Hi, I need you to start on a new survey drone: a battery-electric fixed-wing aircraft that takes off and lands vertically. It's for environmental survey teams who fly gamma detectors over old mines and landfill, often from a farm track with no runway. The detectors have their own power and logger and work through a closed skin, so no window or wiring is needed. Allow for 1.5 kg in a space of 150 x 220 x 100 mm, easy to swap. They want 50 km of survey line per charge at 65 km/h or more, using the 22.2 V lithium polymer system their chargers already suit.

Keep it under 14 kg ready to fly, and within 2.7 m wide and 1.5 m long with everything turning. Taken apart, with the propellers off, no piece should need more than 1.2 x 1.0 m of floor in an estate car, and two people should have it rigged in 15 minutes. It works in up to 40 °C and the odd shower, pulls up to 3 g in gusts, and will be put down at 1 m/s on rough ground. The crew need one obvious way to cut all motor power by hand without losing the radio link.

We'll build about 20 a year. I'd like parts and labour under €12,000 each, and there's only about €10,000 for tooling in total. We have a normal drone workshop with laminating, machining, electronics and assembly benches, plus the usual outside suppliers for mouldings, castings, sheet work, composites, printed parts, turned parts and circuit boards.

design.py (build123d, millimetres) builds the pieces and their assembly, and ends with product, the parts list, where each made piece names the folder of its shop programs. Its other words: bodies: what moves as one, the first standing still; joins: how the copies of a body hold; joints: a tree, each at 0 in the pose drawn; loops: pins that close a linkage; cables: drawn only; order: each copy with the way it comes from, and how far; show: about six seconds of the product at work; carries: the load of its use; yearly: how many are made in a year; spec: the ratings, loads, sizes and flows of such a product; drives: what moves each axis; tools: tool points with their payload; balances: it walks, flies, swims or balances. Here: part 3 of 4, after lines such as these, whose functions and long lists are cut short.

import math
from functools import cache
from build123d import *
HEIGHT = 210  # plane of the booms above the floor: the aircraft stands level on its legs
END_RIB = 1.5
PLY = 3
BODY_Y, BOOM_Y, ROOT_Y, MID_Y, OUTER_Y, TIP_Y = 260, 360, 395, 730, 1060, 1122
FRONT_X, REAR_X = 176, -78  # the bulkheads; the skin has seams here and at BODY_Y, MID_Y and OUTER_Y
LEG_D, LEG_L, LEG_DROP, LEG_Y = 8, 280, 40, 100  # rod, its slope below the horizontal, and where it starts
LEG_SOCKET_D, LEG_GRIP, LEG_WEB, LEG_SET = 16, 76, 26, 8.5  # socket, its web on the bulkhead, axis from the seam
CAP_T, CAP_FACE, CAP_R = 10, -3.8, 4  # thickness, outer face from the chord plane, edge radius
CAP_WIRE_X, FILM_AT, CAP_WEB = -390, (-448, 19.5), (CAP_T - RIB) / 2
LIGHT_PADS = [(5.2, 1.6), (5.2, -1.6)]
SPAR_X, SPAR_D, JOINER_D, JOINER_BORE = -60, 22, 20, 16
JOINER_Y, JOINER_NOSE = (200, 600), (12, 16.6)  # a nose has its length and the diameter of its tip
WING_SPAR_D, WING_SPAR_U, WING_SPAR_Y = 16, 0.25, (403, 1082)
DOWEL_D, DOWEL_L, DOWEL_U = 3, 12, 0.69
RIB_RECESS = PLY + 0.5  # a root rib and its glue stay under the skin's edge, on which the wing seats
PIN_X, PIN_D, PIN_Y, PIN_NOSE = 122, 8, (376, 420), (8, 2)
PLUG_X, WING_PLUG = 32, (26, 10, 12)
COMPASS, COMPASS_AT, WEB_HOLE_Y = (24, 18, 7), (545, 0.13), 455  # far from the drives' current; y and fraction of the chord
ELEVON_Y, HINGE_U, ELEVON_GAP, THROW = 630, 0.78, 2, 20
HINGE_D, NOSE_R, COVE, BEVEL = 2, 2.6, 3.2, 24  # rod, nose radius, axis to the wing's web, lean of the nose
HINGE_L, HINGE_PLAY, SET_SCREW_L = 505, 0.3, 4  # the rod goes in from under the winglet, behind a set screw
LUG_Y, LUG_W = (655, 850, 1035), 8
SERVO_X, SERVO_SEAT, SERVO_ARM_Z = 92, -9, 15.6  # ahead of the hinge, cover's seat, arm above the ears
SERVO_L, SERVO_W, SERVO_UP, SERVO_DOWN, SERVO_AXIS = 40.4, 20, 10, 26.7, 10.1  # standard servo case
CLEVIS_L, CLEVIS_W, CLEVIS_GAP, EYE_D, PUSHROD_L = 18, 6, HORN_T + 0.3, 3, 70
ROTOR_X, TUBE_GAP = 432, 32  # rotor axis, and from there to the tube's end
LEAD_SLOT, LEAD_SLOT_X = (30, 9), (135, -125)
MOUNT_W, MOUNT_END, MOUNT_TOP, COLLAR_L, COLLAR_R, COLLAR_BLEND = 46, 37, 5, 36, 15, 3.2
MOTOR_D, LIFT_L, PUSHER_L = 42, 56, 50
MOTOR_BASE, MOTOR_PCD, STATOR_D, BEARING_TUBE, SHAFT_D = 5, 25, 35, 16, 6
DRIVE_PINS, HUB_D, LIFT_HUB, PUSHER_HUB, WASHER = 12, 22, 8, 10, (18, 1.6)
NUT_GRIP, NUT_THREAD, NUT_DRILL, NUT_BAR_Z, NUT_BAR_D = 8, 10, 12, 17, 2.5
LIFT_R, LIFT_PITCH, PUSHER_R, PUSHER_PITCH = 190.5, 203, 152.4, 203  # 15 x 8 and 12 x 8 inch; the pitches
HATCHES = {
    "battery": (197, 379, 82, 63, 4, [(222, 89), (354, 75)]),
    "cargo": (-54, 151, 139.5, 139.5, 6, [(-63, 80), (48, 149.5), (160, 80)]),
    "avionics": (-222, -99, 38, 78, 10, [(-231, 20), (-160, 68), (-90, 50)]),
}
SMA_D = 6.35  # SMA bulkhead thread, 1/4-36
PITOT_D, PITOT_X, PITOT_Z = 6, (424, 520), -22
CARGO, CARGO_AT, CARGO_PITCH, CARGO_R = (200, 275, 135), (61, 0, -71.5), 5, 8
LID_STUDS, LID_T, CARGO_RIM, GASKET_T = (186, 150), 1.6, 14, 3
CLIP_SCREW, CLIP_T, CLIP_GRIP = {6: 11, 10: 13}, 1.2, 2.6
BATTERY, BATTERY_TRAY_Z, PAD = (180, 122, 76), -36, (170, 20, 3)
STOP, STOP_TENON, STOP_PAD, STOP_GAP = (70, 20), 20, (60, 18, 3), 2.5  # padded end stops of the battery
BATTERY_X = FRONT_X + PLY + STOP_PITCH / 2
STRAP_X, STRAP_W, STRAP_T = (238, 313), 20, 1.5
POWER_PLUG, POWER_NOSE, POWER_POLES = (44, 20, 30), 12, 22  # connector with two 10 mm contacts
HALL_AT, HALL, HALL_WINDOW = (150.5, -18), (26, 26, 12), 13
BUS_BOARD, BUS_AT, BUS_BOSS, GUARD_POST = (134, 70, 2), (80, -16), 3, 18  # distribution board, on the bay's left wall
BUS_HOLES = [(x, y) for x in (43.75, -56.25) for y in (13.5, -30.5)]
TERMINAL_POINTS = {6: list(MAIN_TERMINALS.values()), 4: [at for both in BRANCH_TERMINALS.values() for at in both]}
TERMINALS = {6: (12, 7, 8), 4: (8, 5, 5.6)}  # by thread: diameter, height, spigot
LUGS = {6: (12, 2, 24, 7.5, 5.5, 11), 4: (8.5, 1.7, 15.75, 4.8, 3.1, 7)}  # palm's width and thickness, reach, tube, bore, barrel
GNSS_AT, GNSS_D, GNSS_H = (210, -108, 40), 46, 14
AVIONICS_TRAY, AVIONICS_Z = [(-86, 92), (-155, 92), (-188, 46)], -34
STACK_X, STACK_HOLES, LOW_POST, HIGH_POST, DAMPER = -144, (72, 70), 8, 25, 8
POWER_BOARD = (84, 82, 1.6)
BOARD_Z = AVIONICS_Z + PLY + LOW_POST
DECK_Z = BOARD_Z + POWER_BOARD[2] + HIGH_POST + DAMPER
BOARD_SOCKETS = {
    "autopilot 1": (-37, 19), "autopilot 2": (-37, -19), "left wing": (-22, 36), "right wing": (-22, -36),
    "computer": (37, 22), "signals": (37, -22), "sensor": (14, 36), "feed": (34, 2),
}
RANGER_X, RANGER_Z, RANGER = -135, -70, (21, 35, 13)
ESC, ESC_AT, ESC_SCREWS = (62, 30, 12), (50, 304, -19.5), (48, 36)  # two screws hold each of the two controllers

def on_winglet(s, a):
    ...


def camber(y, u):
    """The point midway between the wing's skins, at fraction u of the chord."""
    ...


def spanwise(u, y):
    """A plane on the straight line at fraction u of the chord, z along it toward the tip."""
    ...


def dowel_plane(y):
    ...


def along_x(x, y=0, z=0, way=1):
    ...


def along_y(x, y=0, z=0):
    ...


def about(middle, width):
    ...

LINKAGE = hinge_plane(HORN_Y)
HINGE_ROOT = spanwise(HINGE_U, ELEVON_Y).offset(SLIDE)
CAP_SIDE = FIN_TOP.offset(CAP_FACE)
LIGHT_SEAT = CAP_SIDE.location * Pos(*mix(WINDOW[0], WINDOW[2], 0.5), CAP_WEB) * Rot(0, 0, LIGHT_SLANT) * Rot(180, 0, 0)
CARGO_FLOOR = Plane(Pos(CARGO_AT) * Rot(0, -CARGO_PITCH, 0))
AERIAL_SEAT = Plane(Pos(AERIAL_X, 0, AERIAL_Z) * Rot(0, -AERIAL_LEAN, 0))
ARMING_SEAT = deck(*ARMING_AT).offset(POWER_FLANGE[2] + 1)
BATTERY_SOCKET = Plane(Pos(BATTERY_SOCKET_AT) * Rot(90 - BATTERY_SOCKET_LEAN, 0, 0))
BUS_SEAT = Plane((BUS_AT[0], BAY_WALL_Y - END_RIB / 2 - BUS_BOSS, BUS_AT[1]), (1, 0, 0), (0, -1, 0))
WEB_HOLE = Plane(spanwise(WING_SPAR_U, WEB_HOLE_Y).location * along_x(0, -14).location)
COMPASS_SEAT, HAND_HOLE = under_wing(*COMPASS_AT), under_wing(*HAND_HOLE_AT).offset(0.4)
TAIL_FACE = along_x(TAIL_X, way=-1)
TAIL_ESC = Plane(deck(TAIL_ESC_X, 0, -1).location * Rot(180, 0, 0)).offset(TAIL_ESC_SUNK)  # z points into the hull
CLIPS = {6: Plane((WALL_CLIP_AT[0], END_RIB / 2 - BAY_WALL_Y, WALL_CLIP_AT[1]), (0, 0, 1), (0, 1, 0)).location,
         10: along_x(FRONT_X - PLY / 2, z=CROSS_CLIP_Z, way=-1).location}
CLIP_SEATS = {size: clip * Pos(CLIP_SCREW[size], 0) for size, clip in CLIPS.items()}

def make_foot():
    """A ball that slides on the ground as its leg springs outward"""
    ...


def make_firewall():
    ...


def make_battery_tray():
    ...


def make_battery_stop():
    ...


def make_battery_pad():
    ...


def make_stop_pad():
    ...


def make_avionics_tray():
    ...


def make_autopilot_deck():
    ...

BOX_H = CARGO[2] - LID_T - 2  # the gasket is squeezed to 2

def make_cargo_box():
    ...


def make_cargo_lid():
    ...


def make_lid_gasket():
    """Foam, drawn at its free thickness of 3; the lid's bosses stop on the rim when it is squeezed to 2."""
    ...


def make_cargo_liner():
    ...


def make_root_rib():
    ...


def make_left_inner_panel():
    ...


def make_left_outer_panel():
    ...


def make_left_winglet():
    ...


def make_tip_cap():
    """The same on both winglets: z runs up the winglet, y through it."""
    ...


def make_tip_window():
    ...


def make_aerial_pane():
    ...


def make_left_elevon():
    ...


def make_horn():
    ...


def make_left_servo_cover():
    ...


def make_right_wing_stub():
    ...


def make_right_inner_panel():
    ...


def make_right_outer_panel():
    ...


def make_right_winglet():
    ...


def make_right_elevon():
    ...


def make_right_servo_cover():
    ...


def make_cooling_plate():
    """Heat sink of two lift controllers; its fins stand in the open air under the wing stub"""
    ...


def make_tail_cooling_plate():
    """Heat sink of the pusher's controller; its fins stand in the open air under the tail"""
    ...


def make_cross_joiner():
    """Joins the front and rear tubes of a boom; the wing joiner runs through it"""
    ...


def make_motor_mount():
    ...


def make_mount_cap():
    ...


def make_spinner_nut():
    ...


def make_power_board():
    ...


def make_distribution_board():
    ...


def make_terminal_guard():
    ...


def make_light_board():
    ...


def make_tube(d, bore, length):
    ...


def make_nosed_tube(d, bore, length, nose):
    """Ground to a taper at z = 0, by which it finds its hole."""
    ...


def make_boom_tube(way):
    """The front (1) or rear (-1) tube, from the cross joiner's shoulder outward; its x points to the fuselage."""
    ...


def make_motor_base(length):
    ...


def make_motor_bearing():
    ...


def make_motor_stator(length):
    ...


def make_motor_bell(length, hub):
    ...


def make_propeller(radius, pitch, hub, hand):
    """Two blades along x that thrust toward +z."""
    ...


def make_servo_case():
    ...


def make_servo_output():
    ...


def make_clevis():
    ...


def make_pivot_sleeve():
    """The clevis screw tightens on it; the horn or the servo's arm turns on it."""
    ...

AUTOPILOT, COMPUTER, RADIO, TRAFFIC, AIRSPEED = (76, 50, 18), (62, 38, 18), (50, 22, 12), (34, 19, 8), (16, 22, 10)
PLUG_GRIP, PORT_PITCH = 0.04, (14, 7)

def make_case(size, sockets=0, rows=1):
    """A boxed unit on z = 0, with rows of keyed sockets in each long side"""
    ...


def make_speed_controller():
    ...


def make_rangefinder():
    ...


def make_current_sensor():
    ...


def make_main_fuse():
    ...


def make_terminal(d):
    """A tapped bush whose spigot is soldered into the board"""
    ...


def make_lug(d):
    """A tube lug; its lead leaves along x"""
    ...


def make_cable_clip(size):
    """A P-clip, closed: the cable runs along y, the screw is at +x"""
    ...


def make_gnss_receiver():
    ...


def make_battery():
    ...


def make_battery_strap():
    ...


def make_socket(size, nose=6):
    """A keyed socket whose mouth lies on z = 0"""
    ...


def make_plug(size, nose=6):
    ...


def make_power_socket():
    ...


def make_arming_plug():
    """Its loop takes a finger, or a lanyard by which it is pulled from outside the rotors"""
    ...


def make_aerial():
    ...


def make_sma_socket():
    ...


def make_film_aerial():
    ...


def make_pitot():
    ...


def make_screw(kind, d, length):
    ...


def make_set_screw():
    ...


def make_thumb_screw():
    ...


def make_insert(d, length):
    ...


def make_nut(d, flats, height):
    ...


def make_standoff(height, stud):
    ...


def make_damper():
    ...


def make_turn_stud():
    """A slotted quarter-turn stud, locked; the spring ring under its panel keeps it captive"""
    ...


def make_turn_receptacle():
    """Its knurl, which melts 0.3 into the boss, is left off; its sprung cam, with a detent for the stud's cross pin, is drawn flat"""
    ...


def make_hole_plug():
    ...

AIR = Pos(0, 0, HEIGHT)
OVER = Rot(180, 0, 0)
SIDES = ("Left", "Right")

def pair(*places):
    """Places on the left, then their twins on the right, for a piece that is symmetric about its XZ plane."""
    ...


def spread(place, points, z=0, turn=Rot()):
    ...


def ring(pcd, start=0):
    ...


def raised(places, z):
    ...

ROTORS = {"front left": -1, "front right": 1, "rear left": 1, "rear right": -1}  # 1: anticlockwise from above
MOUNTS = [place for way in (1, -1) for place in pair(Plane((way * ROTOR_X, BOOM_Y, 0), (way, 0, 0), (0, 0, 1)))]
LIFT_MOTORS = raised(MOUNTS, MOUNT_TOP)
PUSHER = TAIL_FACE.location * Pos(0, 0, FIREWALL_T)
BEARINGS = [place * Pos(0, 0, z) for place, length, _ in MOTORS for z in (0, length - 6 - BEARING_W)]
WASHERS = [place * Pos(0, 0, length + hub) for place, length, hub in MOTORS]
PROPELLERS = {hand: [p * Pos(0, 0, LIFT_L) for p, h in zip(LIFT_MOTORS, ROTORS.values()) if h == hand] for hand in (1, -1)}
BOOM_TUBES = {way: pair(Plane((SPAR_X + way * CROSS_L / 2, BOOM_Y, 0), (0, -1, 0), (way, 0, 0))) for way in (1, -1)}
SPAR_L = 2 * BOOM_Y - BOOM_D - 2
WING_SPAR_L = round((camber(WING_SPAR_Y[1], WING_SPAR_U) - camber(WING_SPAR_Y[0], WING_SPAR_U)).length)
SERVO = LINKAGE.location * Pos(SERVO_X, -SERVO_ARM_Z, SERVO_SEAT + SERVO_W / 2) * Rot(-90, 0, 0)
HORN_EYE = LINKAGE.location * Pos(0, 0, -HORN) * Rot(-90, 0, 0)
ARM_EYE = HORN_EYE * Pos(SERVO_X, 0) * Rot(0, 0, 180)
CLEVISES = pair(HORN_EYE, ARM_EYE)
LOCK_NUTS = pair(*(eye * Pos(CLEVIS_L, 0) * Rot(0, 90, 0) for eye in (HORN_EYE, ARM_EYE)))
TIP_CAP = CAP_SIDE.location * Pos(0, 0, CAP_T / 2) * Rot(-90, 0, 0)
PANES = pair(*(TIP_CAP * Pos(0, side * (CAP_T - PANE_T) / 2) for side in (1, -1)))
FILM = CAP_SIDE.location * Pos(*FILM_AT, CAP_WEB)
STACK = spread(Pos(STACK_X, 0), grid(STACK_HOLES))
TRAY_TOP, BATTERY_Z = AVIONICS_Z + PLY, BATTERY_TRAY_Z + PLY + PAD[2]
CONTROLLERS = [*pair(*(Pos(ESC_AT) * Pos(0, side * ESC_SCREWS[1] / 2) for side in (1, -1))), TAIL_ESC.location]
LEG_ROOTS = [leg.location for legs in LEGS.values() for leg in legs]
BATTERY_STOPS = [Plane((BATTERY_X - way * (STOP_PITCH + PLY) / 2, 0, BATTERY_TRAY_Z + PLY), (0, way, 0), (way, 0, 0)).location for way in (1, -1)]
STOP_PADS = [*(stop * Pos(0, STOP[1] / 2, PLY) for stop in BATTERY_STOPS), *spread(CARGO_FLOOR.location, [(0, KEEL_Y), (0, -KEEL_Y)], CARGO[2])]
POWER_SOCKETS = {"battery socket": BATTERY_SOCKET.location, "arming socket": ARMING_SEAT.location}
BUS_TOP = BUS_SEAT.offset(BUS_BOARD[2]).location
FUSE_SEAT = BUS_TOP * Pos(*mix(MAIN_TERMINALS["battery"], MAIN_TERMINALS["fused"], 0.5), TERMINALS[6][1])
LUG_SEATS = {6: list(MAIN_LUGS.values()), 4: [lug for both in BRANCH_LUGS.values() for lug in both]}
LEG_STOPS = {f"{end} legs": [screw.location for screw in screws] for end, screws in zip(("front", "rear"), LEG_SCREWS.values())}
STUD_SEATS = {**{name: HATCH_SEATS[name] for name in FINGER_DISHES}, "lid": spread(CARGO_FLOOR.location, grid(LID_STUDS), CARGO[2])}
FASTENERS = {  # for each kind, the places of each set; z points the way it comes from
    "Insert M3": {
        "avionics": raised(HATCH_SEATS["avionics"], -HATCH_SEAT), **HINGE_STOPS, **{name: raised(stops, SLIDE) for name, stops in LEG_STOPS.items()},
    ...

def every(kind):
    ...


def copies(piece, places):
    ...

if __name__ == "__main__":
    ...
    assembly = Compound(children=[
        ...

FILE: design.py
        AIR * make_right_wing_stub(),  # Right wing stub-1
        AIR * make_left_inner_panel(),  # Left inner panel-1
        AIR * make_right_inner_panel(),  # Right inner panel-1
        AIR * make_left_outer_panel(),  # Left outer panel-1
        AIR * make_right_outer_panel(),  # Right outer panel-1
        AIR * make_left_winglet(),  # Left winglet-1
        AIR * make_right_winglet(),  # Right winglet-1
        *copies(make_tip_cap(), pair(TIP_CAP)),  # Tip cap
        AIR * make_left_elevon(),  # Left elevon-1
        AIR * make_right_elevon(),  # Right elevon-1
        AIR * make_left_servo_cover(),  # Left servo cover-1
        AIR * make_right_servo_cover(),  # Right servo cover-1
        *copies(make_root_rib(), [place for y in about(ROOT_Y, 2 * RIB_RECESS - PLY) for place in pair(Pos(0, y))]),  # Root rib
        *copies(make_nosed_tube(JOINER_D - 0.1, JOINER_BORE, JOINER_Y[1] - JOINER_Y[0], JOINER_NOSE), pair(along_y(SPAR_X, JOINER_Y[0]))),  # Wing joiner
        *copies(make_tube(WING_SPAR_D, WING_SPAR_D - 2, WING_SPAR_L), pair(spanwise(WING_SPAR_U, WING_SPAR_Y[0]))),  # Wing spar
        *copies(make_nosed_tube(PIN_D, 0, PIN_Y[1] - PIN_Y[0], PIN_NOSE), pair(along_y(PIN_X, PIN_Y[0]))),  # Incidence pin
        *copies(make_tube(DOWEL_D, 0, DOWEL_L), pair(*(dowel_plane(y).offset(-DOWEL_L / 2) for y in (MID_Y, OUTER_Y)))),  # Panel dowel
        *copies(make_socket(WING_PLUG), pair(along_y(PLUG_X, ROOT_Y))),  # Wing socket
        *copies(make_plug(WING_PLUG), pair(along_y(PLUG_X, ROOT_Y))),  # Wing plug
        *copies(make_case(COMPASS), pair(COMPASS_SEAT.offset(-COMPASS[2]))),  # Compass
        *copies(make_hole_plug(), pair(HAND_HOLE)),  # Hole plug
        *copies(make_tube(HINGE_D, 0, HINGE_L), pair(HINGE_ROOT)),  # Hinge pin
        *copies(make_horn(), pair(LINKAGE)),  # Horn
        *copies(make_servo_case(), pair(SERVO)),  # Servo case
        *copies(make_servo_output(), pair(SERVO * Rot(0, 0, 90))),  # Servo output
        *copies(make_tube(3, 0, PUSHROD_L), pair(HORN_EYE * Pos((SERVO_X - PUSHROD_L) / 2, 0) * Rot(0, 90, 0))),  # Pushrod
        *copies(make_clevis(), CLEVISES),  # Clevis
        *copies(make_pivot_sleeve(), CLEVISES),  # Pivot sleeve
        *copies(make_nut(3, 5.5, 1.5), LOCK_NUTS),  # Lock nut
        *copies(make_light_board(), pair(LIGHT_SEAT)),  # Light board
        *copies(make_tip_window(), PANES),  # Tip window
        *copies(make_film_aerial(), pair(FILM)),  # Film aerial
        *copies(make_aerial_pane(), PANES),  # Aerial pane
        *copies(make_cross_joiner(), pair(along_x(SPAR_X, BOOM_Y))),  # Cross joiner
        *copies(make_boom_tube(1), BOOM_TUBES[1]),  # Front boom tube
        *copies(make_boom_tube(-1), BOOM_TUBES[-1]),  # Rear boom tube
        *copies(make_motor_mount(), MOUNTS),  # Motor mount
        *copies(make_mount_cap(), [mount * OVER for mount in MOUNTS]),  # Mount cap
        *copies(make_motor_base(LIFT_L), LIFT_MOTORS),  # Lift motor base
        *copies(make_motor_stator(LIFT_L), LIFT_MOTORS),  # Lift motor stator
        *copies(make_motor_bell(LIFT_L, LIFT_HUB), LIFT_MOTORS),  # Lift motor bell
        *copies(make_motor_bearing(), BEARINGS[:8]),  # Lift motor bearing
        *copies(make_propeller(LIFT_R, LIFT_PITCH, LIFT_HUB, -1), PROPELLERS[-1]),  # Lift propeller CW
        *copies(make_propeller(LIFT_R, LIFT_PITCH, LIFT_HUB, 1), PROPELLERS[1]),  # Lift propeller CCW
        AIR * TAIL_FACE.location * make_firewall(),  # Firewall-1
        AIR * PUSHER * Rot(0, 0, 45) * make_motor_base(PUSHER_L),  # Pusher motor base-1
        AIR * PUSHER * make_motor_stator(PUSHER_L),  # Pusher motor stator-1
        AIR * PUSHER * make_motor_bell(PUSHER_L, PUSHER_HUB),  # Pusher motor bell-1
        *copies(make_motor_bearing(), BEARINGS[8:]),  # Pusher motor bearing
        AIR * WASHERS[-1] * OVER * make_propeller(PUSHER_R, PUSHER_PITCH, PUSHER_HUB, -1),  # Pusher propeller-1
        *copies(make_tube(WASHER[0], SHAFT_D + 0.4, WASHER[1]), WASHERS),  # Propeller washer
        *copies(make_spinner_nut(), raised(WASHERS[:4], WASHER[1])),  # Spinner nut
        AIR * WASHERS[-1] * Pos(0, 0, WASHER[1]) * make_spinner_nut(),  # Blue spinner nut-1
        *copies(make_cooling_plate(), pair(Pos(ESC_AT) * OVER)),  # Cooling plate
        AIR * TAIL_ESC.location * OVER * make_tail_cooling_plate(),  # Tail cooling plate-1
        *copies(make_speed_controller(), CONTROLLERS),  # Speed controller
        AIR * Pos(0, 0, BATTERY_TRAY_Z) * make_battery_tray(),  # Battery tray-1
        *copies(make_battery_pad(), [Pos(BATTERY_X, y, BATTERY_TRAY_Z + PLY) for y in (29, -29)]),  # Battery pad
        *copies(make_battery_stop(), BATTERY_STOPS),  # Battery stop
        *copies(make_stop_pad(), STOP_PADS),  # Stop pad
        AIR * Pos(BATTERY_X, 0, BATTERY_Z) * make_battery(),  # Battery-1
        *copies(make_battery_strap(), [Pos(x, 0, BATTERY_TRAY_Z) for x in STRAP_X]),  # Battery strap
        *copies(make_power_socket(), POWER_SOCKETS.values()),  # Power socket
        AIR * BATTERY_SOCKET.location * make_plug(POWER_PLUG, POWER_NOSE),  # Battery plug-1
        AIR * ARMING_SEAT.location * make_arming_plug(),  # Arming plug-1
        AIR * along_x(FRONT_X - PLY / 2, *HALL_AT, way=-1).location * make_current_sensor(),  # Current sensor-1
        AIR * BUS_SEAT.location * make_distribution_board(),  # Distribution board-1
        *copies(make_terminal(6), spread(BUS_TOP, TERMINAL_POINTS[6])),  # Main terminal
        *copies(make_terminal(4), spread(BUS_TOP, TERMINAL_POINTS[4])),  # Branch terminal
        AIR * FUSE_SEAT * make_main_fuse(),  # Main fuse-1
        *copies(make_lug(6), LUG_SEATS[6]),  # Main lug
        *copies(make_lug(4), LUG_SEATS[4]),  # Branch lug
        *copies(make_standoff(GUARD_POST, 6), spread(BUS_TOP, BUS_HOLES)),  # Guard standoff
        AIR * BUS_TOP * Pos(0, 0, GUARD_POST) * make_terminal_guard(),  # Terminal guard-1
        AIR * CLIPS[6] * make_cable_clip(6),  # Cable clip-1
        AIR * CLIPS[10] * make_cable_clip(10),  # Bundle clip-1
        AIR * Pos(0, 0, AVIONICS_Z) * make_avionics_tray(),  # Avionics tray-1
        *copies(make_standoff(LOW_POST, 6), raised(STACK, TRAY_TOP)),  # Short standoff
        AIR * Pos(STACK_X, 0, BOARD_Z) * make_power_board(),  # Power board-1
        *copies(make_standoff(HIGH_POST, 6), raised(STACK, BOARD_Z + POWER_BOARD[2])),  # Long standoff
        *copies(make_damper(), raised(STACK, DECK_Z - DAMPER)),  # Rubber mount
        AIR * Pos(STACK_X, 0, DECK_Z) * make_autopilot_deck(),  # Autopilot deck-1
        AIR * Pos(STACK_X, 0, DECK_Z + PLY) * make_case(AUTOPILOT, 5, 2),  # Autopilot-1
        AIR * Pos(-120, 68, TRAY_TOP) * make_case(COMPUTER, 3),  # Mission computer-1
        AIR * Pos(-120, -78, TRAY_TOP) * make_case(RADIO, 1),  # Backup radio-1
        AIR * Pos(-120, -54, TRAY_TOP) * make_case(TRAFFIC, 1),  # Traffic receiver-1
        AIR * Pos(RANGER_X, 0, RANGER_Z) * make_rangefinder(),  # Rangefinder-1
        AIR * Pos(GNSS_AT) * make_gnss_receiver(),  # Satellite receiver-1
        AIR * Pos(398, 0, BATTERY_TRAY_Z + PLY) * make_case(AIRSPEED),  # Airspeed sensor-1
        AIR * along_x(PITOT_X[0], z=PITOT_Z).location * make_pitot(),  # Pitot-1
        AIR * AERIAL_SEAT.offset(-4).location * make_sma_socket(),  # Aerial socket-1
        AIR * AERIAL_SEAT.location * make_nut(SMA_D, 9, 2),  # Aerial nut-1
        AIR * AERIAL_SEAT.offset(2).location * make_aerial(),  # Aerial-1
        *copies(make_tube(LEG_D, 0, LEG_L), LEG_ROOTS),  # Leg
        *copies(make_foot(), raised(LEG_ROOTS, LEG_L)),  # Foot
        AIR * CARGO_FLOOR.location * make_cargo_box(),  # Cargo box-1
        AIR * CARGO_FLOOR.offset(END_RIB).location * make_cargo_liner(),  # Cargo liner-1
        AIR * CARGO_FLOOR.offset(BOX_H).location * make_lid_gasket(),  # Lid gasket-1
        AIR * CARGO_FLOOR.offset(CARGO[2] - LID_T).location * make_cargo_lid(),  # Cargo lid-1
        *copies(make_insert(3, 4), every("Insert M3")),  # Insert M3
        *copies(make_insert(4, 6), every("Insert M4")),  # Insert M4
        *copies(make_insert(5, 6), every("Insert M5")),  # Insert M5
        *copies(make_turn_receptacle(), every("Turn receptacle")),  # Turn receptacle

        *copies(make_turn_stud(), every("Turn stud")),  # Turn stud
        *copies(make_screw("ISO7380", 3, 4), every("Key screw")),  # Key screw
        *copies(make_screw("ISO10642", 3, 8), every("Countersunk screw")),  # Countersunk screw
        *copies(make_screw("ISO7380", 3, 6), every("Button screw M3x6")),  # Button screw M3x6
        *copies(make_screw("ISO7380", 3, 8), every("Button screw M3x8")),  # Button screw M3x8
        *copies(make_screw("ISO7380", 4, 8), every("Button screw M4x8")),  # Button screw M4x8
        *copies(make_screw("ISO7380", 6, 10), every("Button screw M6x10")),  # Button screw M6x10
        *copies(make_screw("ISO4762", 3, 10), every("Clamp screw")),  # Clamp screw
        *copies(make_screw("ISO4762", 2, 8), every("Clevis screw")),  # Clevis screw
        *copies(make_nut(2, 4, 1.6), every("Clevis nut")),  # Clevis nut
        *copies(make_set_screw(), every("Set screw")),  # Set screw
        AIR * CLIP_SEATS[10] * Pos(0, 0, CLIP_GRIP) * make_screw("ISO7380", 4, 12),  # Button screw M4x12-1
        AIR * CLIP_SEATS[10] * Pos(0, 0, -PLY) * OVER * make_nut(4, 7, 5),  # Stiff nut-1
        *copies(make_screw("TAPPING", 2.9, 9.5), every("Servo screw")),  # Servo screw
        *copies(make_screw("TAPPING", 2.2, 6.5), every("Tip screw")),  # Tip screw
        *copies(make_screw("ISO7380", 5, 20), every("Wing bolt")),  # Wing bolt
        *copies(make_thumb_screw(), every("Boom lock screw")),  # Boom lock screw
    ])


# ================================================================ Pieces
def made(name, material, finish):
    return {name: {"folder": name.lower().replace(" ", "_"), "material": material, "finish": finish}}


def unit(name, material, finish, grams, *threads, **more):
    return {"bought": name, "material": material, "finish": finish, "grams": grams, **({"threads": list(threads)} if threads else {}), **more}


def thread(male, d, pitch, start, end):
    start, end = ([0, 0, p] if isinstance(p, (int, float)) else list(p) for p in (start, end))
    return {"male": male, "d": d, "pitch": pitch, "from": start, "to": end}


def motor_parts(prefix, name, length, hub, stator_grams, bell_grams):
    seat = length + hub
    return {
        f"{prefix} motor base": unit(name, "aluminium 7075", "black anodised", 27,
                                     *(thread(False, 3, 0.5, (x, y, 0), (x, y, MOTOR_BASE)) for x, y in ring(MOTOR_PCD, 45))),
        f"{prefix} motor stator": unit(name, "copper on silicon steel", "copper", stator_grams),
        f"{prefix} motor bearing": unit(name, "bearing steel 100Cr6", "steel", 3),
        f"{prefix} motor bell": unit(name, "aluminium and steel", "black anodised", bell_grams,
                                     thread(True, SHAFT_D, 1, seat - 2, seat + WASHER[1] + NUT_GRIP)),
    }


WHITE, CARBON = "white paint", "#26262a plastic"
HANDED = ("wing stub", "inner panel", "outer panel", "winglet", "elevon", "servo cover")
PAINTED = ["Centre shell", "Nose shell", "Tail shell", "Battery hatch", "Cargo hatch", "Avionics hatch", "Tip cap",
           *(f"{side} {name}" for name in HANDED for side in SIDES)]
PLYWOOD = ("Front bulkhead", "Rear bulkhead", "Root rib", "Battery tray", "Battery stop", "Avionics tray", "Autopilot deck")
SERVO_NAME = "digital servo 40 x 20, metal gears, 6 V, 1 N m, with 23 mm arm"
PIECES = {
    **{name: made(name, "PA12", WHITE)[name] for name in PAINTED},
    **{name: made(name, "plywood", "plywood")[name] for name in PLYWOOD},
    **made("Cargo box", "PA12", "white plastic"), **made("Cargo lid", "PA12", "white plastic"), **made("Foot", "PA12", "white plastic"),
    **{name: made(name, "foam", "dark grey foam")[name] for name in ("Cargo liner", "Lid gasket", "Battery pad", "Stop pad")},
    **made("Tip window", "PC", "clear"), **made("Aerial pane", "PC", "#a9a9a4 plastic"), **made("Terminal guard", "PC", "clear"),
    **made("Horn", "aluminium 6061-T6", "aluminium"), **made("Cooling plate", "aluminium 6063-T6", "black anodised"),
    **made("Tail cooling plate", "aluminium 6063-T6", "black anodised"),
    **made("Firewall", "aluminium 6061-T6", "black anodised"), **made("Cross joiner", "aluminium 7075-T6", "aluminium"),
    **made("Motor mount", "aluminium 6061-T6", "black anodised"), **made("Mount cap", "aluminium 6061-T6", "black anodised"),
    **made("Spinner nut", "aluminium 6061-T6", "black anodised"),
    "Blue spinner nut": {"folder": "spinner_nut", "material": "aluminium 6061-T6", "finish": "blue anodised"},
    **made("Power board", "FR4", "green plastic"), **made("Distribution board", "FR4", "green plastic"), **made("Light board", "FR4", "black plastic"),
    **{f"{name.title()} hatch seal": unit(f"self-adhesive foam tape 3.5 x 3, {length} long", "foam", "dark grey foam", 1)
       for name, length in zip(HATCHES, (700, 990, 500))},
    "Centre spar": unit(f"carbon tube 22 x 20 x {SPAR_L}", "carbon fibre", CARBON, 71),
    "Wing joiner": unit("ground carbon tube 19.9 x 16 x 400, one end tapered", "carbon fibre", CARBON, 67),
    "Wing spar": unit(f"carbon tube 16 x 14 x {WING_SPAR_L}", "carbon fibre", CARBON, 54),
    # The tubes come cut to length, the booms also slotted and drilled, with the cut edges rounded and sealed in epoxy.
    "Front boom tube": unit("carbon tube 25 x 23 x 442, slotted and drilled", "carbon fibre", CARBON, 51),
    "Rear boom tube": unit("carbon tube 25 x 23 x 322, slotted and drilled", "carbon fibre", CARBON, 37),
    "Incidence pin": unit(f"carbon rod 8 x {PIN_Y[1] - PIN_Y[0]}, one end tapered", "carbon fibre", CARBON, 3.1),
    "Leg": unit(f"pultruded glass-fibre rod {LEG_D} x {LEG_L}", "glass fibre", "black plastic", 27),
    "Hinge pin": unit(f"carbon rod 2 x {HINGE_L}", "carbon fibre", CARBON, 2.5),
    **motor_parts("Lift", "brushless outrunner motor 4260, 500 KV, 22.2 V, 1700 W peak, shaft 6", LIFT_L, LIFT_HUB, 145, 97),
    **motor_parts("Pusher", "brushless outrunner motor 4250, 500 KV, 22.2 V, 1100 W peak, shaft 6", PUSHER_L, PUSHER_HUB, 115, 82),
    "Lift propeller CW": unit("carbon propeller 15 x 8, clockwise", "carbon fibre", "#4a4a46 plastic", 28),
    "Lift propeller CCW": unit("carbon propeller 15 x 8, anticlockwise", "carbon fibre", "#4a4a46 plastic", 28),
    "Pusher propeller": unit("electric propeller 12 x 8", "PA6-GF30", "light grey plastic", 25),
    "Propeller washer": unit("large washer ISO7093 M6, 18 x 1.6", "steel", "blackened steel", 2.8),
    "Speed controller": unit("brushless speed controller 6S 80 A, with brake and tapped heat spreader", "aluminium and FR4", "dark grey anodised", 48,
                             *(thread(False, 3, 0.5, (x, 0, 0), (x, 0, 5.5)) for x in about(0, ESC_SCREWS[0]))),
    "Servo case": unit(SERVO_NAME, "PA6-GF30", "black plastic", 54),
    "Servo output": unit(SERVO_NAME, "aluminium", "aluminium", 3),
    "Pushrod": unit("threaded pushrod M3 x 70", "stainless steel 304", "stainless steel", 3, thread(True, 3, 0.5, 0, PUSHROD_L)),
    "Clevis": unit("aluminium clevis M3, for an M2 pin screw", "aluminium", "aluminium", 1.1,
                   thread(False, 3, 0.5, (CLEVIS_L, 0, 0), (CLEVIS_L / 2 - 1, 0, 0)), thread(False, 2, 0.4, -CLEVIS_GAP / 2, -CLEVIS_W / 2)),
    "Pivot sleeve": unit("brass pivot sleeve 3 c9 x 2.1 x 2.3", "brass", "brass", 0.065),
    "Battery": unit("lithium polymer battery 6S 22.2 V 30 Ah, with protection board and thermistor", "lithium polymer", "dark grey plastic", 3500),
    "Battery strap": unit("hook-and-loop strap 20 x 500", "fabric", "black fabric", 8),
    "Power socket": unit("anti-spark power socket with flange, 2 poles of 10 mm, 180 A, 400 A peak", "PA6 and copper", "black plastic", 38),
    "Battery plug": unit("anti-spark power plug, 2 poles of 10 mm, 180 A, 400 A peak", "PA6 and copper", "black plastic", 40),
    "Arming plug": unit("arming plug (bridged stop link) with pull loop, 180 A, 400 A peak", "PA6 and copper", "red plastic", 34),
    "Current sensor": unit("Hall current sensor 400 A, 5 V", "PBT-GF30", "blue plastic", 16),
    "Main fuse": unit("bolt-down fuse 175 A 32 V, MIDI size, M6", "PA6 and copper", "black plastic", 5),
    **{f"{name} terminal": unit(f"solder-in screw terminal M{d}, {amps} A", "brass", "tin", grams, thread(False, d, pitch, TERMINALS[d][1], -BUS_BOARD[2]))
       for name, d, pitch, amps, grams in (("Main", 6, 1, 180, 5.4), ("Branch", 4, 0.7, 85, 1.8))},
    "Main lug": unit("bare ring terminal 16 mm2, M6", "copper, tinned", "tin", 4.9),
    "Branch lug": unit("bare ring terminal 4 mm2, M4", "copper, tinned", "tin", 1.5),
    "Cable clip": unit("nylon P-clip 6 mm, 10 wide, M4, black", "PA6", "black plastic", 0.65, flexible=True),
    "Bundle clip": unit("nylon P-clip 10 mm, 10 wide, M4, black", "PA6", "black plastic", 0.85, flexible=True),
    "Hole plug": unit("hole plug 30 mm, flat head 35, panel 0.8 to 3.2", "PA6", "white plastic", 2.65, flexible=True),
    "Turn stud": unit("quarter-turn stud 3.8, countersunk slotted head 7, with snap-in retaining ring", "stainless steel 303", "stainless steel", 1.1),
    "Turn receptacle": unit("quarter-turn receptacle, sprung, closed end: a heat-set insert, knurled 8.6 for a hole 8 x 7", "brass and steel", "brass", 1.5),
    "Wing socket": unit("blind-mate wing socket, 8 poles 5 A and 1 coaxial", "PBT-GF30", "green plastic", 4),
    "Wing plug": unit("blind-mate wing plug, 8 poles 5 A and 1 coaxial", "PBT-GF30", "green plastic", 4),
    "Autopilot": unit("autopilot module 5 V 2.5 W, three inertial sensors, two barometers", "ABS and FR4", "dark grey plastic", 60),
    "Mission computer": unit("computer module with cellular modem 5 V 6 W", "aluminium and FR4", "aluminium", 62),
    "Backup radio": unit("telemetry radio module 868 MHz 5 V 1 W", "ABS and FR4", "black plastic", 18),
    "Traffic receiver": unit("ADS-B receiver module with chip aerial 5 V 0.2 W", "ABS and FR4", "blue plastic", 6),
    "Satellite receiver": unit("GNSS receiver module 5 V 0.5 W", "ABS and FR4", "black plastic", 32),
    "Compass": unit("potted compass module, CAN, 5 V 0.2 W", "ABS and FR4", "white plastic", 4),
    "Rangefinder": unit("lidar rangefinder module 5 V 0.4 W", "ABS and FR4", "black plastic", 8),
    "Airspeed sensor": unit("differential pressure sensor module 5 V 0.1 W", "ABS and FR4", "black plastic", 4),
    "Pitot": unit("pitot-static tube 6 x 96", "aluminium", "aluminium", 7),
    "Film aerial": unit("self-adhesive cellular film aerial 24 x 13", "polyimide", "black plastic", 0.3),
    "Aerial": unit("rod aerial 868 MHz, SMA, 130 long", "ABS", "#33332f plastic", 14, thread(False, SMA_D, 0.706, 0, 7)),
    "Aerial socket": unit("SMA bulkhead socket", "brass", "brass", 5, thread(True, SMA_D, 0.706, 2, 12)),
    "Aerial nut": unit("SMA panel nut 1/4-36", "brass", "brass", 0.6, thread(False, SMA_D, 0.706, 0, 2)),
    **{f"{name} standoff": unit(f"male-female hexagon standoff M3 x {height} + 6, aluminium", "aluminium", "aluminium", grams,
                                thread(True, 3, 0.5, 0, -6), thread(False, 3, 0.5, height, height - 6.5))
       for name, height, grams in (("Short", LOW_POST, 0.6), ("Long", HIGH_POST, 1.8), ("Guard", GUARD_POST, 1.3))},
    "Rubber mount": unit("anti-vibration bobbin 8 x 8, M3 stud and tapped hole", "steel and rubber", "black rubber", 1.3,
                         thread(True, 3, 0.5, 0, -5), thread(False, 3, 0.5, DAMPER, DAMPER - 4)),
    "Boom lock screw": unit("knurled thumb screw M5 x 10, low, head 20 x 4", "stainless steel 303", "stainless steel", 11, thread(True, 5, 0.8, 0, -10)),
    **{name: {"bought": size} for name, size in {
        "Insert M3": "INSERT M3x4", "Insert M4": "INSERT M4x6", "Insert M5": "INSERT M5x6", "Countersunk screw": "ISO10642 M3x8",
        "Button screw M3x6": "ISO7380 M3x6", "Button screw M3x8": "ISO7380 M3x8", "Button screw M4x8": "ISO7380 M4x8",
        "Clamp screw": "ISO4762 M3x10", "Clevis screw": "ISO4762 M2x8", "Servo screw": "TAPPING 2.9x9.5", "Tip screw": "TAPPING 2.2x6.5",
        "Button screw M4x12": "ISO7380 M4x12", "Button screw M6x10": "ISO7380 M6x10", "Key screw": "ISO7380 M3x4",
        "Stiff nut": "ISO10511 M4", "Clevis nut": "ISO4032 M2", "Set screw": "ISO4026 M3x4",
        "Wing bolt": "ISO7380 M5x20", "Lock nut": "ISO4035 M3", "Panel dowel": "ISO2338 3x12"}.items()},
}


# ================================================================ Joins and order of assembly
UP, DOWN, AHEAD, ASTERN = (0, 0, 1), (0, 0, -1), (1, 0, 0), (-1, 0, 0)


def named(kind, key):
    """The copies of one set of fasteners."""
    keys = [k for k, places in FASTENERS[kind].items() for _ in places]
    return [f"{kind}-{n}" for n, k in enumerate(keys, 1) if k == key]


def axis_of(place):
    return tuple(round(v, 6) for v in Plane(place).z_dir)


def put(names, way=None, travel=30):
    return {"put": [names] if isinstance(names, str) else list(names), **({"from": list(way), "travel": travel} if way else {})}


def by_hatch(names, *moves):
    """Fitted and changed through a hatch: the moves lead from its place to under the opening."""
    return {**put(names), "path": [*map(list, moves), [0, 0, 150]]}


def drive_in(kind, key, travel=25):
    """A step for each direction that the fasteners of a set come from."""
    ways = {}
    for name, place in zip(named(kind, key), FASTENERS[kind][key]):
        ways.setdefault(axis_of(place), []).append(name)
    return [put(names, way, travel) for way, names in ways.items()]


def turn_in(key):
    """Each stud snaps through its panel and locks with a quarter turn."""
    return [{**put(name, axis_of(place), 15), "turn": {"at": list((AIR * place).position), "axis": list(axis_of(place)), "angle": 90}}
            for name, place in zip(named("Turn stud", key), STUD_SEATS[key])]


def aside(name, steps, way, travel):
    return [{"group": name, "steps": steps}, put("@" + name, way, travel)]


def several(name, count):
    return [f"{name}-{n + 1}" for n in range(count)]


def motor_copies(prefix, n):
    return [*(f"{prefix} motor {part}-{n}" for part in ("base", "stator", "bell")), *(f"{prefix} motor bearing-{2 * n - k}" for k in (1, 0))]


def side_joins(side, n):
    stub, inner, outer, winglet, elevon, _ = (f"{side} {name}-1" for name in HANDED)
    bonded = [
        *((stub, other) for other in ("Centre shell-1", "Nose shell-1", "Tail shell-1", "Centre spar-1", f"Root rib-{n}", f"Wing socket-{n}")),
        *((inner, f"{other}-{n}") for other in ("Wing joiner", "Wing spar", "Incidence pin", "Wing plug", "Compass")),
        (inner, f"Root rib-{n + 2}"), (inner, outer), (inner, f"Panel dowel-{2 * n - 1}"), (outer, f"Panel dowel-{2 * n}"),
        (outer, f"Wing spar-{n}"), (outer, winglet), (winglet, f"Wing spar-{n}"), (elevon, f"Horn-{n}"),
        *((f"Tip cap-{n}", f"{other}-{n}") for other in ("Light board", "Film aerial")),
        *((f"Tip cap-{n}", f"{other}-{2 * n - k}") for other in ("Tip window", "Aerial pane") for k in (1, 0)),
        *((f"Cross joiner-{n}", f"{end} boom tube-{n}") for end in ("Front", "Rear")),
    ]
    inserts = [(stub, "Insert M3", "cooler"), (inner, "Insert M5", "wing"), (stub, "Insert M5", "boom"), (outer, "Insert M3", "cover"),
               (winglet, "Insert M3", "hinge")]
    return [*([a, b, "glue"] for a, b in bonded), [f"Hole plug-{n}", stub, "snap"],
            *([name, host, "press"] for host, kind, key in inserts for name in named(kind, f"{side} {key}")),
            *([f"{half}-{k}", f"{end} boom tube-{n}", "clamp"] for k, end in ((n, "Front"), (n + 2, "Rear")) for half in ("Motor mount", "Mount cap"))]


BODY_INSERTS = {
    "Nose shell-1": [("Turn receptacle", "battery"), *(("Insert M3", key) for key in ("tray", "battery socket", "front legs"))],
    "Centre shell-1": [("Turn receptacle", "cargo"), ("Insert M3", "board"), ("Insert M3", "arming socket"), ("Insert M4", "clip")],
    "Tail shell-1": [("Insert M3", key) for key in ("avionics", "stack", "firewall", "rear legs", "tail cooler")],
    "Cargo box-1": [("Turn receptacle", "lid")],
}
STUD_PANELS = {"battery": "Battery hatch-1", "cargo": "Cargo hatch-1", "lid": "Cargo lid-1"}
# Epoxy bonds the structure and the wing plugs; modules, pads and seals sit on adhesive tape, pitot and compasses in silicone
BODY_BONDS = {
    "Centre shell-1": ["Nose shell-1", "Tail shell-1", "Front bulkhead-1", "Rear bulkhead-1", "Centre spar-1", "Cargo hatch seal-1"],
    "Nose shell-1": ["Front bulkhead-1", "Battery hatch seal-1", "Pitot-1", "Satellite receiver-1"],
    "Tail shell-1": ["Rear bulkhead-1", "Avionics hatch seal-1", "Rangefinder-1"],
    "Front bulkhead-1": ["Current sensor-1", "Battery stop-1"],
    "Battery tray-1": ["Battery pad-1", "Battery pad-2", "Battery stop-1", "Battery stop-2", "Airspeed sensor-1"],
    "Battery stop-1": ["Stop pad-1"], "Battery stop-2": ["Stop pad-2"], "Cargo lid-1": ["Stop pad-3", "Stop pad-4"],
    "Avionics tray-1": ["Mission computer-1", "Backup radio-1", "Traffic receiver-1"],
    "Autopilot deck-1": ["Autopilot-1"],
    "Cargo box-1": ["Cargo liner-1", "Lid gasket-1"],
    **{f"Leg-{n}": [f"Foot-{n}"] for n in range(1, 5)},
}
BOARD_TERMINALS = [*several("Main terminal", len(TERMINAL_POINTS[6])), *several("Branch terminal", len(TERMINAL_POINTS[4]))]
JOINS = [
    # The centre spar cures with the booms and wing joiners in place, the wing plugs while mated, so they line up.
    *([host, name, "glue"] for host, names in BODY_BONDS.items() for name in names),
    # Inserts are knurled and melted in
    *([name, host, "press"] for host, sets in BODY_INSERTS.items() for kind, key in sets for name in named(kind, key)),
    *([stud, panel, "snap"] for key, panel in STUD_PANELS.items() for stud in named("Turn stud", key)),
    *([terminal, "Distribution board-1", "solder"] for terminal in BOARD_TERMINALS),
    # The controllers are screwed down on thermal paste
    # The straps close by hook and loop
    *([strap, held, "tie"] for strap in several("Battery strap", 2) for held in ("Battery-1", "Battery tray-1")),
    # Removable thread locker holds the spinner nuts, and every screw in metal; the wing bolts, boom lock screws and
    # the screws of legs and avionics hatch have a nylon patch instead
    *([f"Spinner nut-{n}", f"Lift motor bell-{n}", "glue"] for n in range(1, 5)), ["Blue spinner nut-1", "Pusher motor bell-1", "glue"],
    # Plugs are held by their sprung contacts and pull out by hand
    ["Battery plug-1", "Power socket-1", "press"], ["Arming plug-1", "Power socket-2", "press"],
    *side_joins("Left", 1), *side_joins("Right", 2),
]


def with_inserts(host):
    return [put(host), *(step for kind, key in BODY_INSERTS[host] for step in drive_in(kind, key, 12))]


def stub_steps(side, n):
    out = (0, 3 - 2 * n, 0)
    steps = [
        *aside(f"{side} stub", [put(f"{side} wing stub-1"), *drive_in("Insert M3", f"{side} cooler"), *drive_in("Insert M5", f"{side} boom"),
                                put(f"Root rib-{n}", out, 40), put(f"Wing socket-{n}", out)], out, 110),
        *aside(f"{side} boom", [put(f"Cross joiner-{n}"), put(f"Front boom tube-{n}", AHEAD, 50), put(f"Rear boom tube-{n}", ASTERN, 50)], AHEAD, 660),
        *drive_in("Boom lock screw", side),
    ]
    for k, end in ((n, "front"), (n + 2, "rear")):
        rotor = f"{end} {side.lower()}"
        steps += [*aside(f"{rotor} drive", [put(f"Motor mount-{k}"), put(motor_copies("Lift", k), UP), *drive_in("Button screw M3x8", rotor)], UP, 40),
                  put(f"Mount cap-{k}", DOWN), *drive_in("Key screw", rotor), *drive_in("Clamp screw", rotor)]
    return steps + [*aside(f"{side} controllers", [put(f"Cooling plate-{n}"), put([f"Speed controller-{2 * n - k}" for k in (1, 0)], UP),
                                                   *drive_in("Button screw M3x6", f"{side} controllers")], DOWN, 40),
                    *drive_in("Button screw M3x6", f"{side} cooler"), put(f"Hole plug-{n}", axis_of(pair(HAND_HOLE)[n - 1]))]


def wing_steps(side, n):
    def way(v):
        return v.X, v.Y * (3 - 2 * n), v.Z

    inward, spar, face = (0, 2 * n - 3, 0), way(spanwise(WING_SPAR_U, ROOT_Y).z_dir), way(-CAP_SIDE.z_dir)
    ahead, astern, below = way(LINKAGE.x_dir), way(-LINKAGE.x_dir), way(-LINKAGE.z_dir)
    return [*aside(f"{side} wing", [
        put(f"{side} inner panel-1"), *drive_in("Insert M5", f"{side} wing"), put(f"Compass-{n}", way(COMPASS_SEAT.z_dir)),
        put(f"Root rib-{n + 2}", inward), put(f"Wing joiner-{n}", inward, 220),
        put([f"Incidence pin-{n}", f"Wing plug-{n}"], inward, 40), put(f"Wing spar-{n}", spar, 380), put(f"Panel dowel-{2 * n - 1}", spar),
        put(f"{side} outer panel-1", spar, 420), *drive_in("Insert M3", f"{side} cover"), put(f"Panel dowel-{2 * n}", spar),
        put(f"{side} winglet-1", spar, 50), *drive_in("Insert M3", f"{side} hinge", 70),
        *aside(f"{side} flap", [put(f"{side} elevon-1"), put(f"Horn-{n}", below)], below, 40),
        put(f"Hinge pin-{n}", way(LINKAGE.y_dir), HINGE_L + 70), *drive_in("Set screw", f"{side} hinge", 70),
        *aside(f"{side} tip", [put(f"Tip cap-{n}"), put([f"Light board-{n}", f"Film aerial-{n}"], face),
                               put([f"Tip window-{2 * n - 1}", f"Aerial pane-{2 * n - 1}"], face),
                               put([f"Tip window-{2 * n}", f"Aerial pane-{2 * n}"], way(CAP_SIDE.z_dir))], way(CAP_SIDE.y_dir), 25),
        *drive_in("Tip screw", side),
        *aside(f"{side} servo unit", [put(f"{side} servo cover-1"), put([f"Servo case-{n}", f"Servo output-{n}"], way(LINKAGE.z_dir), 50),
                                      *drive_in("Servo screw", side)], below, 40),
        *drive_in("Button screw M3x6", f"{side} cover"),
        put([f"Pivot sleeve-{2 * n - k}" for k in (1, 0)], way(LINKAGE.y_dir), 10),
        *aside(f"{side} link", [put(f"Pushrod-{n}"), put(f"Lock nut-{2 * n - 1}", astern), put(f"Lock nut-{2 * n}", ahead),
                                put(f"Clevis-{2 * n - 1}", astern), put(f"Clevis-{2 * n}", ahead)], below, 25),
        *drive_in("Clevis screw", side), *drive_in("Clevis nut", side, 10),
    ], (0, 3 - 2 * n, 0), 230), *drive_in("Wing bolt", side, 35)]


BAY, INBOARD = tuple(CARGO_FLOOR.z_dir), (0, -60, 0)
LIFT_PROPELLERS = ["Lift propeller CW-1", "Lift propeller CCW-1", "Lift propeller CCW-2", "Lift propeller CW-2"]
ORDER = [
    *with_inserts("Centre shell-1"), put("Centre spar-1", (0, 1, 0), 640),
    put("Front bulkhead-1", AHEAD), put("Rear bulkhead-1", ASTERN),
    *aside("nose", [
        *with_inserts("Nose shell-1"), *aside("battery bed", [
            put("Battery tray-1"), put([*several("Battery pad", 2), *several("Battery stop", 2)], UP), put(several("Stop pad", 2), UP)], ASTERN, 250),
        *drive_in("Button screw M3x8", "tray")], AHEAD, 40),
    *aside("tail", [*with_inserts("Tail shell-1"), put("Avionics tray-1", AHEAD, 200), put(several("Short standoff", 4), UP, 110)], ASTERN, 40),
    put("Pitot-1", AHEAD, 50), by_hatch("Airspeed sensor-1", (0, 0, STOP[1] + 2), (-60, 0, 0)), by_hatch("Satellite receiver-1", (30, 108, 0)),
    by_hatch("Power socket-1", BATTERY_SOCKET.z_dir * 50), put("Power socket-2", tuple(ARMING_SEAT.z_dir), 40),
    *(step for name in POWER_SOCKETS for step in drive_in("Button screw M3x6", name)),
    by_hatch("Current sensor-1", (-35, 0, 0), INBOARD), by_hatch("Cable clip-1", (0, 50, 0)), by_hatch(named("Button screw M4x8", "clip"), (0, 50, 0)),
    by_hatch("Bundle clip-1", (-35, 0, 0)), by_hatch("Button screw M4x12-1", (-45, 0, 0)), by_hatch("Stiff nut-1", (35, 0, 0)),
    # The terminals are soldered and the lugs crimped on the bench; in the hull the leads are only screwed on.
    {"group": "distribution", "steps": [put("Distribution board-1"), put(BOARD_TERMINALS, (0, -1, 0))]}, by_hatch("@distribution", INBOARD),
    by_hatch(several("Guard standoff", 4), INBOARD), by_hatch("Main fuse-1", INBOARD),
    by_hatch([*several("Main lug", len(LUG_SEATS[6])), *several("Branch lug", len(LUG_SEATS[4]))], INBOARD),
    *drive_in("Button screw M6x10", "lugs"), *drive_in("Button screw M4x8", "lugs"),
    by_hatch("Terminal guard-1", INBOARD), *drive_in("Button screw M3x6", "guard"),
    by_hatch("Rangefinder-1"), by_hatch("Traffic receiver-1", (0, 0, 12), (-20, 54, 0)),
    by_hatch("Mission computer-1", (0, 0, 12), (-20, -68, 0)), by_hatch("Backup radio-1", (0, 0, 12), (-20, 78, 0)),
    by_hatch("Power board-1"), by_hatch(several("Long standoff", 4)), by_hatch(several("Rubber mount", 4)), by_hatch("Autopilot deck-1"),
    *drive_in("Button screw M3x6", "deck"), by_hatch("Autopilot-1"),
    *aside("cruise drive", [put("Firewall-1"), put(motor_copies("Pusher", 1), ASTERN), *drive_in("Button screw M3x6", "pusher")], ASTERN, 30),
    *drive_in("Button screw M3x6", "firewall"),
    *aside("tail controller", [put("Tail cooling plate-1"), put("Speed controller-5", tuple(TAIL_ESC.z_dir)),
                               *drive_in("Button screw M3x6", "tail controller")], tuple(-TAIL_ESC.z_dir), 40),
    *drive_in("Button screw M3x6", "tail cooler"),
    *(step for n, leg in enumerate(LEG_ROOTS, 1)
      for step in aside(f"leg {n}", [put(f"Leg-{n}"), put(f"Foot-{n}", axis_of(leg))], axis_of(leg), LEG_GRIP + 10)),
    *(step for name in LEG_STOPS for step in drive_in("Set screw", name)),
    *stub_steps("Left", 1), *stub_steps("Right", 2), *wing_steps("Left", 1), *wing_steps("Right", 2),
    put([f"{name.title()} hatch seal-1" for name in HATCHES], UP, 80),
    by_hatch("Battery-1", (0, 0, STOP[1] - 2), (15, 0, 0)), {"put": several("Battery strap", 2), "in_place": "threaded"},
    by_hatch("Battery plug-1", BATTERY_SOCKET.z_dir * 25),
    *aside("cargo module", [*with_inserts("Cargo box-1"), put("Cargo liner-1", BAY, 150), put("Lid gasket-1", BAY), put("Cargo lid-1", BAY, 40),
                            put(["Stop pad-3", "Stop pad-4"], BAY), *turn_in("lid")], BAY, 180),
    put(["Battery hatch-1", "Cargo hatch-1"], UP, 80), *turn_in("battery"), *turn_in("cargo"),
    *aside("rear deck", [put("Avionics hatch-1"), put("Aerial socket-1", tuple(-AERIAL_SEAT.z_dir)), put("Aerial nut-1", tuple(AERIAL_SEAT.z_dir)),
                         put("Aerial-1", tuple(AERIAL_SEAT.z_dir))], UP, 50),
    *drive_in("Countersunk screw", "avionics"),
    put(LIFT_PROPELLERS, UP), put(several("Propeller washer", 4), UP), put(several("Spinner nut", 4), UP),
    put("Pusher propeller-1", ASTERN), put("Propeller washer-5", ASTERN), put("Blue spinner nut-1", ASTERN),
    put("Arming plug-1", tuple(ARMING_SEAT.z_dir)),
]


# ================================================================ Axes
def hinge(name, on, place, limit=None):
    return {"name": name, "type": "hinge", "on": on, "moves": name, "at": list((AIR * place).position), "axis": axis_of(place),
            **({"range": [-limit, limit]} if limit else {})}


BODIES, JOINTS, LOOPS, DRIVES = {"frame": ["Centre shell-1"]}, [], [], []
for n, (name, place) in enumerate(zip(ROTORS, LIFT_MOTORS), 1):
    BODIES[f"{name} rotor"] = [f"Lift motor bell-{n}", LIFT_PROPELLERS[n - 1], f"Propeller washer-{n}", f"Spinner nut-{n}"]
    JOINTS.append(hinge(f"{name} rotor", "frame", place))
    # Direct drive. Estimated in hover: 35 N at 7300 rpm and 0.67 N m in front, 26 N behind; flat out 58 N at 9400 rpm and 1.1 N m.
    DRIVES.append({"joint": f"{name} rotor", "by": [f"Lift motor base-{n}", f"Lift motor bell-{n}"], "rated": 0.85, "peak": 1.45, "speed": 9400 * 6})
BODIES["pusher"] = ["Pusher motor bell-1", "Pusher propeller-1", "Propeller washer-5", "Blue spinner nut-1"]
JOINTS.append(hinge("pusher", "frame", PUSHER))
# Direct drive. Estimated at 74 km/h: 11.5 N at 8500 rpm and 0.35 N m; 19 N at 10000 rpm.
DRIVES.append({"joint": "pusher", "by": ["Pusher motor base-1", "Pusher motor bell-1"], "rated": 0.6, "peak": 0.9, "speed": 10000 * 6})
for n, side in enumerate(("left", "right"), 1):
    BODIES[f"{side} elevon"] = [f"{side.title()} elevon-1", f"Horn-{n}"]
    BODIES[f"{side} servo"] = [f"Servo output-{n}"]
    BODIES[f"{side} pushrod"] = [f"Pushrod-{n}", *(f"{name}-{2 * n - k}" for name in ("Clevis", "Lock nut", "Clevis screw", "Clevis nut", "Pivot sleeve") for k in (1, 0))]
    JOINTS += [hinge(f"{side} servo", "frame", pair(SERVO)[n - 1], THROW), hinge(f"{side} pushrod", f"{side} servo", pair(ARM_EYE)[n - 1]),
               hinge(f"{side} elevon", "frame", pair(spanwise(HINGE_U, LUG_Y[1]))[n - 1])]  # it follows the servo 1 to 1
    eye = pair(HORN_EYE)[n - 1]
    LOOPS.append({"between": [f"{side} pushrod", f"{side} elevon"], "at": list((AIR * eye).position), "axis": axis_of(eye)})
    DRIVES.append({"joint": f"{side} servo", "by": [f"Servo case-{n}", f"Servo output-{n}"], "rated": 0.35, "peak": 1.0, "speed": 400})


def spin(lift_turns, pusher_turns):
    return {**{f"{name} rotor": hand * 360 * lift_turns for name, hand in ROTORS.items()}, "pusher": 360 * pusher_turns}


def elevons(left, right):
    return {"left servo": left * THROW, "right servo": -right * THROW}


SHOW = [
    {"move": spin(4, 0), "seconds": 1.4, "steady": True},  # hover
    {"move": {**spin(7, 3), **elevons(1, 1)}, "seconds": 1.2, "steady": True},  # transition, nose up
    {"move": {**spin(7, 6), **elevons(-1, 1)}, "seconds": 1, "steady": True},  # cruise on the wing, rolling each way
    {"move": {**spin(7, 9), **elevons(1, -1)}, "seconds": 1, "steady": True},
    {"move": {**spin(11, 10), **elevons(0, 0)}, "seconds": 1.4, "steady": True},  # back to hover
]


# ================================================================ Cables
RED, BLACK, GREY = "red rubber", "black rubber", "grey rubber"
MAIN_D, BRANCH_D, PHASE_D = 8.5, 4, 3.5  # silicone leads of 16 mm2, 12 AWG and 14 AWG


def cable(d, finish, *points, side=1):
    """A lead through points of the airframe; side -1 lays it on the right."""
    way = [Vector(x, side * y, z + HEIGHT) for x, y, z in points]
    headings = [(b - a).normalized() for a, b in zip(way[:1] + way, way[1:] + way[-1:])]
    return {"d": d, "finish": finish, "through": [["frame", [round(v, 1) for v in p], [round(v, 3) for v in h]] for p, h in zip(way, headings)]}


def abreast(points, shift):
    """The same way, so much to one side."""
    way = [Vector(p) for p in points]
    return [p + (b - a).cross(Vector(UP)).normalized() * shift for p, a, b in zip(way, way[:1] + way, way[1:] + way[-1:])]


def phases(*points):
    """A motor's three leads, side by side along one way."""
    return [(PHASE_D, BLACK, *abreast(points, k * (PHASE_D + 0.1))) for k in (-1, 0, 1)]


def clipped(size, across=0, out=0):
    """Through a clip, off its middle by so much."""
    return [(CLIPS[size] * Pos(across, y, size / 2 + CLIP_T + out)).position for y in (30, 8, -8, -30)]


def from_lug(lug, d, run=0):
    """From the bottom of a lug's barrel, out of its mouth and straight on."""
    reach, tube, _, barrel = LUGS[d][2:]
    return [(lug * Pos(reach + x, 0, tube / 2)).position for x in (-barrel, run)]


def from_pole(seat, pole, way):
    """Out of the back of a power plug (1) or its socket (-1), at one of the two poles (1, -1)."""
    return [seat.from_local_coords((pole * POWER_POLES / 2, 0, way * (POWER_PLUG[2] + run))) for run in (0, 3)]


def on_board(at, rise=0):
    return STACK_X + at[0], at[1], BOARD_Z + POWER_BOARD[2] + rise


def on_tail_controller(y):
    """Where a supply or throttle lead enters the pusher's controller."""
    return TAIL_ESC.from_local_coords((ESC[0] / 2 - 6, y, ESC[2]))


def from_port(k, side, row):
    """Out of one of the autopilot's sockets; row 1 is the upper, -1 the lower."""
    return [(STACK_X + PORT_PITCH[0] * k, side * (AUTOPILOT[1] / 2 + run), DECK_Z + PLY + (AUTOPILOT[2] + row * PORT_PITCH[1]) / 2) for run in (-2, 2)]


def to_stub(y, z, x):
    """Through the rear bulkhead at y, z, under the spar, and into the stub at x."""
    return [(-102, y - 24, z + 4), (REAR_X, y, z), (-42, y + 8, z), (x - 6, 232, z + 12), (x, BODY_Y, z + 17)]


def up_the_wing(shift):
    """From the root plug past the servo to the tip cap."""
    fin = [(on_winglet(s, 0.6) + on_winglet(s, -0.6)) / 2 for s in (2, 4, 6)]
    points = [camber(500, 0.37), camber(595, 0.31), camber(MID_Y, 0.57), LINKAGE.from_local_coords((42, -15, 3)), camber(865, 0.58),
              camber(965, 0.56), camber(OUTER_Y, 0.42), camber(TIP_Y, 0.4), *fin]
    return [(PLUG_X + 2 * shift, ROOT_Y + WING_PLUG[2], 0), *(p + Vector(shift, 0, 0) for p in points),
            *(CAP_SIDE.from_local_coords((CAP_WIRE_X + shift / 2, y, CAP_T / 2)) for y in (-3, 11))]


def side_cables(side):
    esc_rear, esc_front = about(ESC_AT[0], ESC[0])
    inner, outer = about(ESC_AT[1], ESC_SCREWS[1])
    socket = Vector(PLUG_X + WING_PLUG[0] / 2, ROOT_Y - 9, 0)
    motor = [(ROTOR_X - TUBE_GAP - 22, 0), (ROTOR_X - TUBE_GAP - 2, 4), (ROTOR_X - MOTOR_D / 2, MOUNT_TOP + 2.5)]
    modem = {1: [(-151, 76, -18), (-160, 82, -14), (-158, 96, -4)],  # the computer lies on the left
             -1: [(-151, -60, -18), (-161, -54, -14), (-164, -30, -1), (-164, 30, 0), (-161, 70, 4)]}[side]
    leads = [
        (2, GREY, *from_port(-1, 1, 1), (-147, 60, 23), (-130, 116, 1), *to_stub(173, -17, 120), (108, inner - 9, -10), (esc_front, inner + 10, -13)),
        (2, GREY, *from_port(0, 1, 1), (-138, 62, 23), (-115, 113, -1), *to_stub(189, -17, -24), (-20, outer - 1, -3), (esc_rear, outer + 10, -13)),
        *phases((esc_front, outer, -12), (108, outer + 7, -5), (LEAD_SLOT_X[0], BOOM_Y - 13, 0), (168, BOOM_Y, 0), *((x, BOOM_Y, z) for x, z in motor)),
        *phases((esc_rear, inner + 4, -13.5), (-25, inner + 4, -14), (SPAR_X, inner + 10, -14.5), (-82, 308, -8), (-108, 328, 0),
                (LEAD_SLOT_X[1], BOOM_Y - 13, 0), (-160, BOOM_Y, 0), *((-x, BOOM_Y, z) for x, z in motor)),
        (3.5, GREY, on_board(BOARD_SOCKETS["left wing"], 5), (-165, 53, -1), (-147, 103, -5), *to_stub(181, -18, 22), (60, 312, 8), (78, 338, 16),
         (80, BOOM_Y, 19), (70, 380, 11), socket),
        (2.5, GREY, *from_port(-2, 1, 1), (-162, 60, 22), (-134, 112, 6), *to_stub(185, -14, 16), (55, 312, 9), (73, 338, 16),
         (75, BOOM_Y, 19), (66, 378, 13), socket + Vector(0, -1, 3.4)),
        (1.4, BLACK, *modem, (-147, 101, -2), *to_stub(177, -16, 28), (66, 312, 8), (84, 338, 16),
         (86, BOOM_Y, 19), (74, 382, 9), socket + Vector(0, 1, -3)),
        (2.5, GREY, (PLUG_X + 10, ROOT_Y + WING_PLUG[2], -2), (PLUG_X + 2, 428, 6), WEB_HOLE.offset(-8).origin, WEB_HOLE.offset(12).origin,
         camber(500, 0.1), (55, 533, 10), (51, 542, 5), COMPASS_SEAT.offset(-COMPASS[2]).origin),
        (1.1, BLACK, *up_the_wing(-1.8), *(CAP_SIDE.from_local_coords(p) for p in ((-396, 14, 3.4), (-409, 17, 3.2), (-428, 16.5, 3.2), (-437, 16.5, 3.6)))),
    ]
    servo = [Vector(PLUG_X + 9, ROOT_Y + WING_PLUG[2], 0), camber(500, 0.37), camber(595, 0.31), camber(MID_Y, 0.4), (SERVO * Pos(3, 0, -SERVO_DOWN)).position]
    for k, colour in enumerate((BLACK, RED, GREY), -1):  # minus, plus and pulse
        leads.append((1.3, colour, *(p + Vector(1.4 * k, 0, 2) for p in servo)))
    for shift, colour, (x, y) in zip((2.8, 0.6), (RED, BLACK), LIGHT_PADS):
        leads.append((1, colour, *up_the_wing(shift), CAP_SIDE.from_local_coords((shift / 2 - 394, 15, 3.5)), (LIGHT_SEAT * Pos(x, side * y, 1.3)).position))
    return [cable(*lead, side=side) for lead in leads]
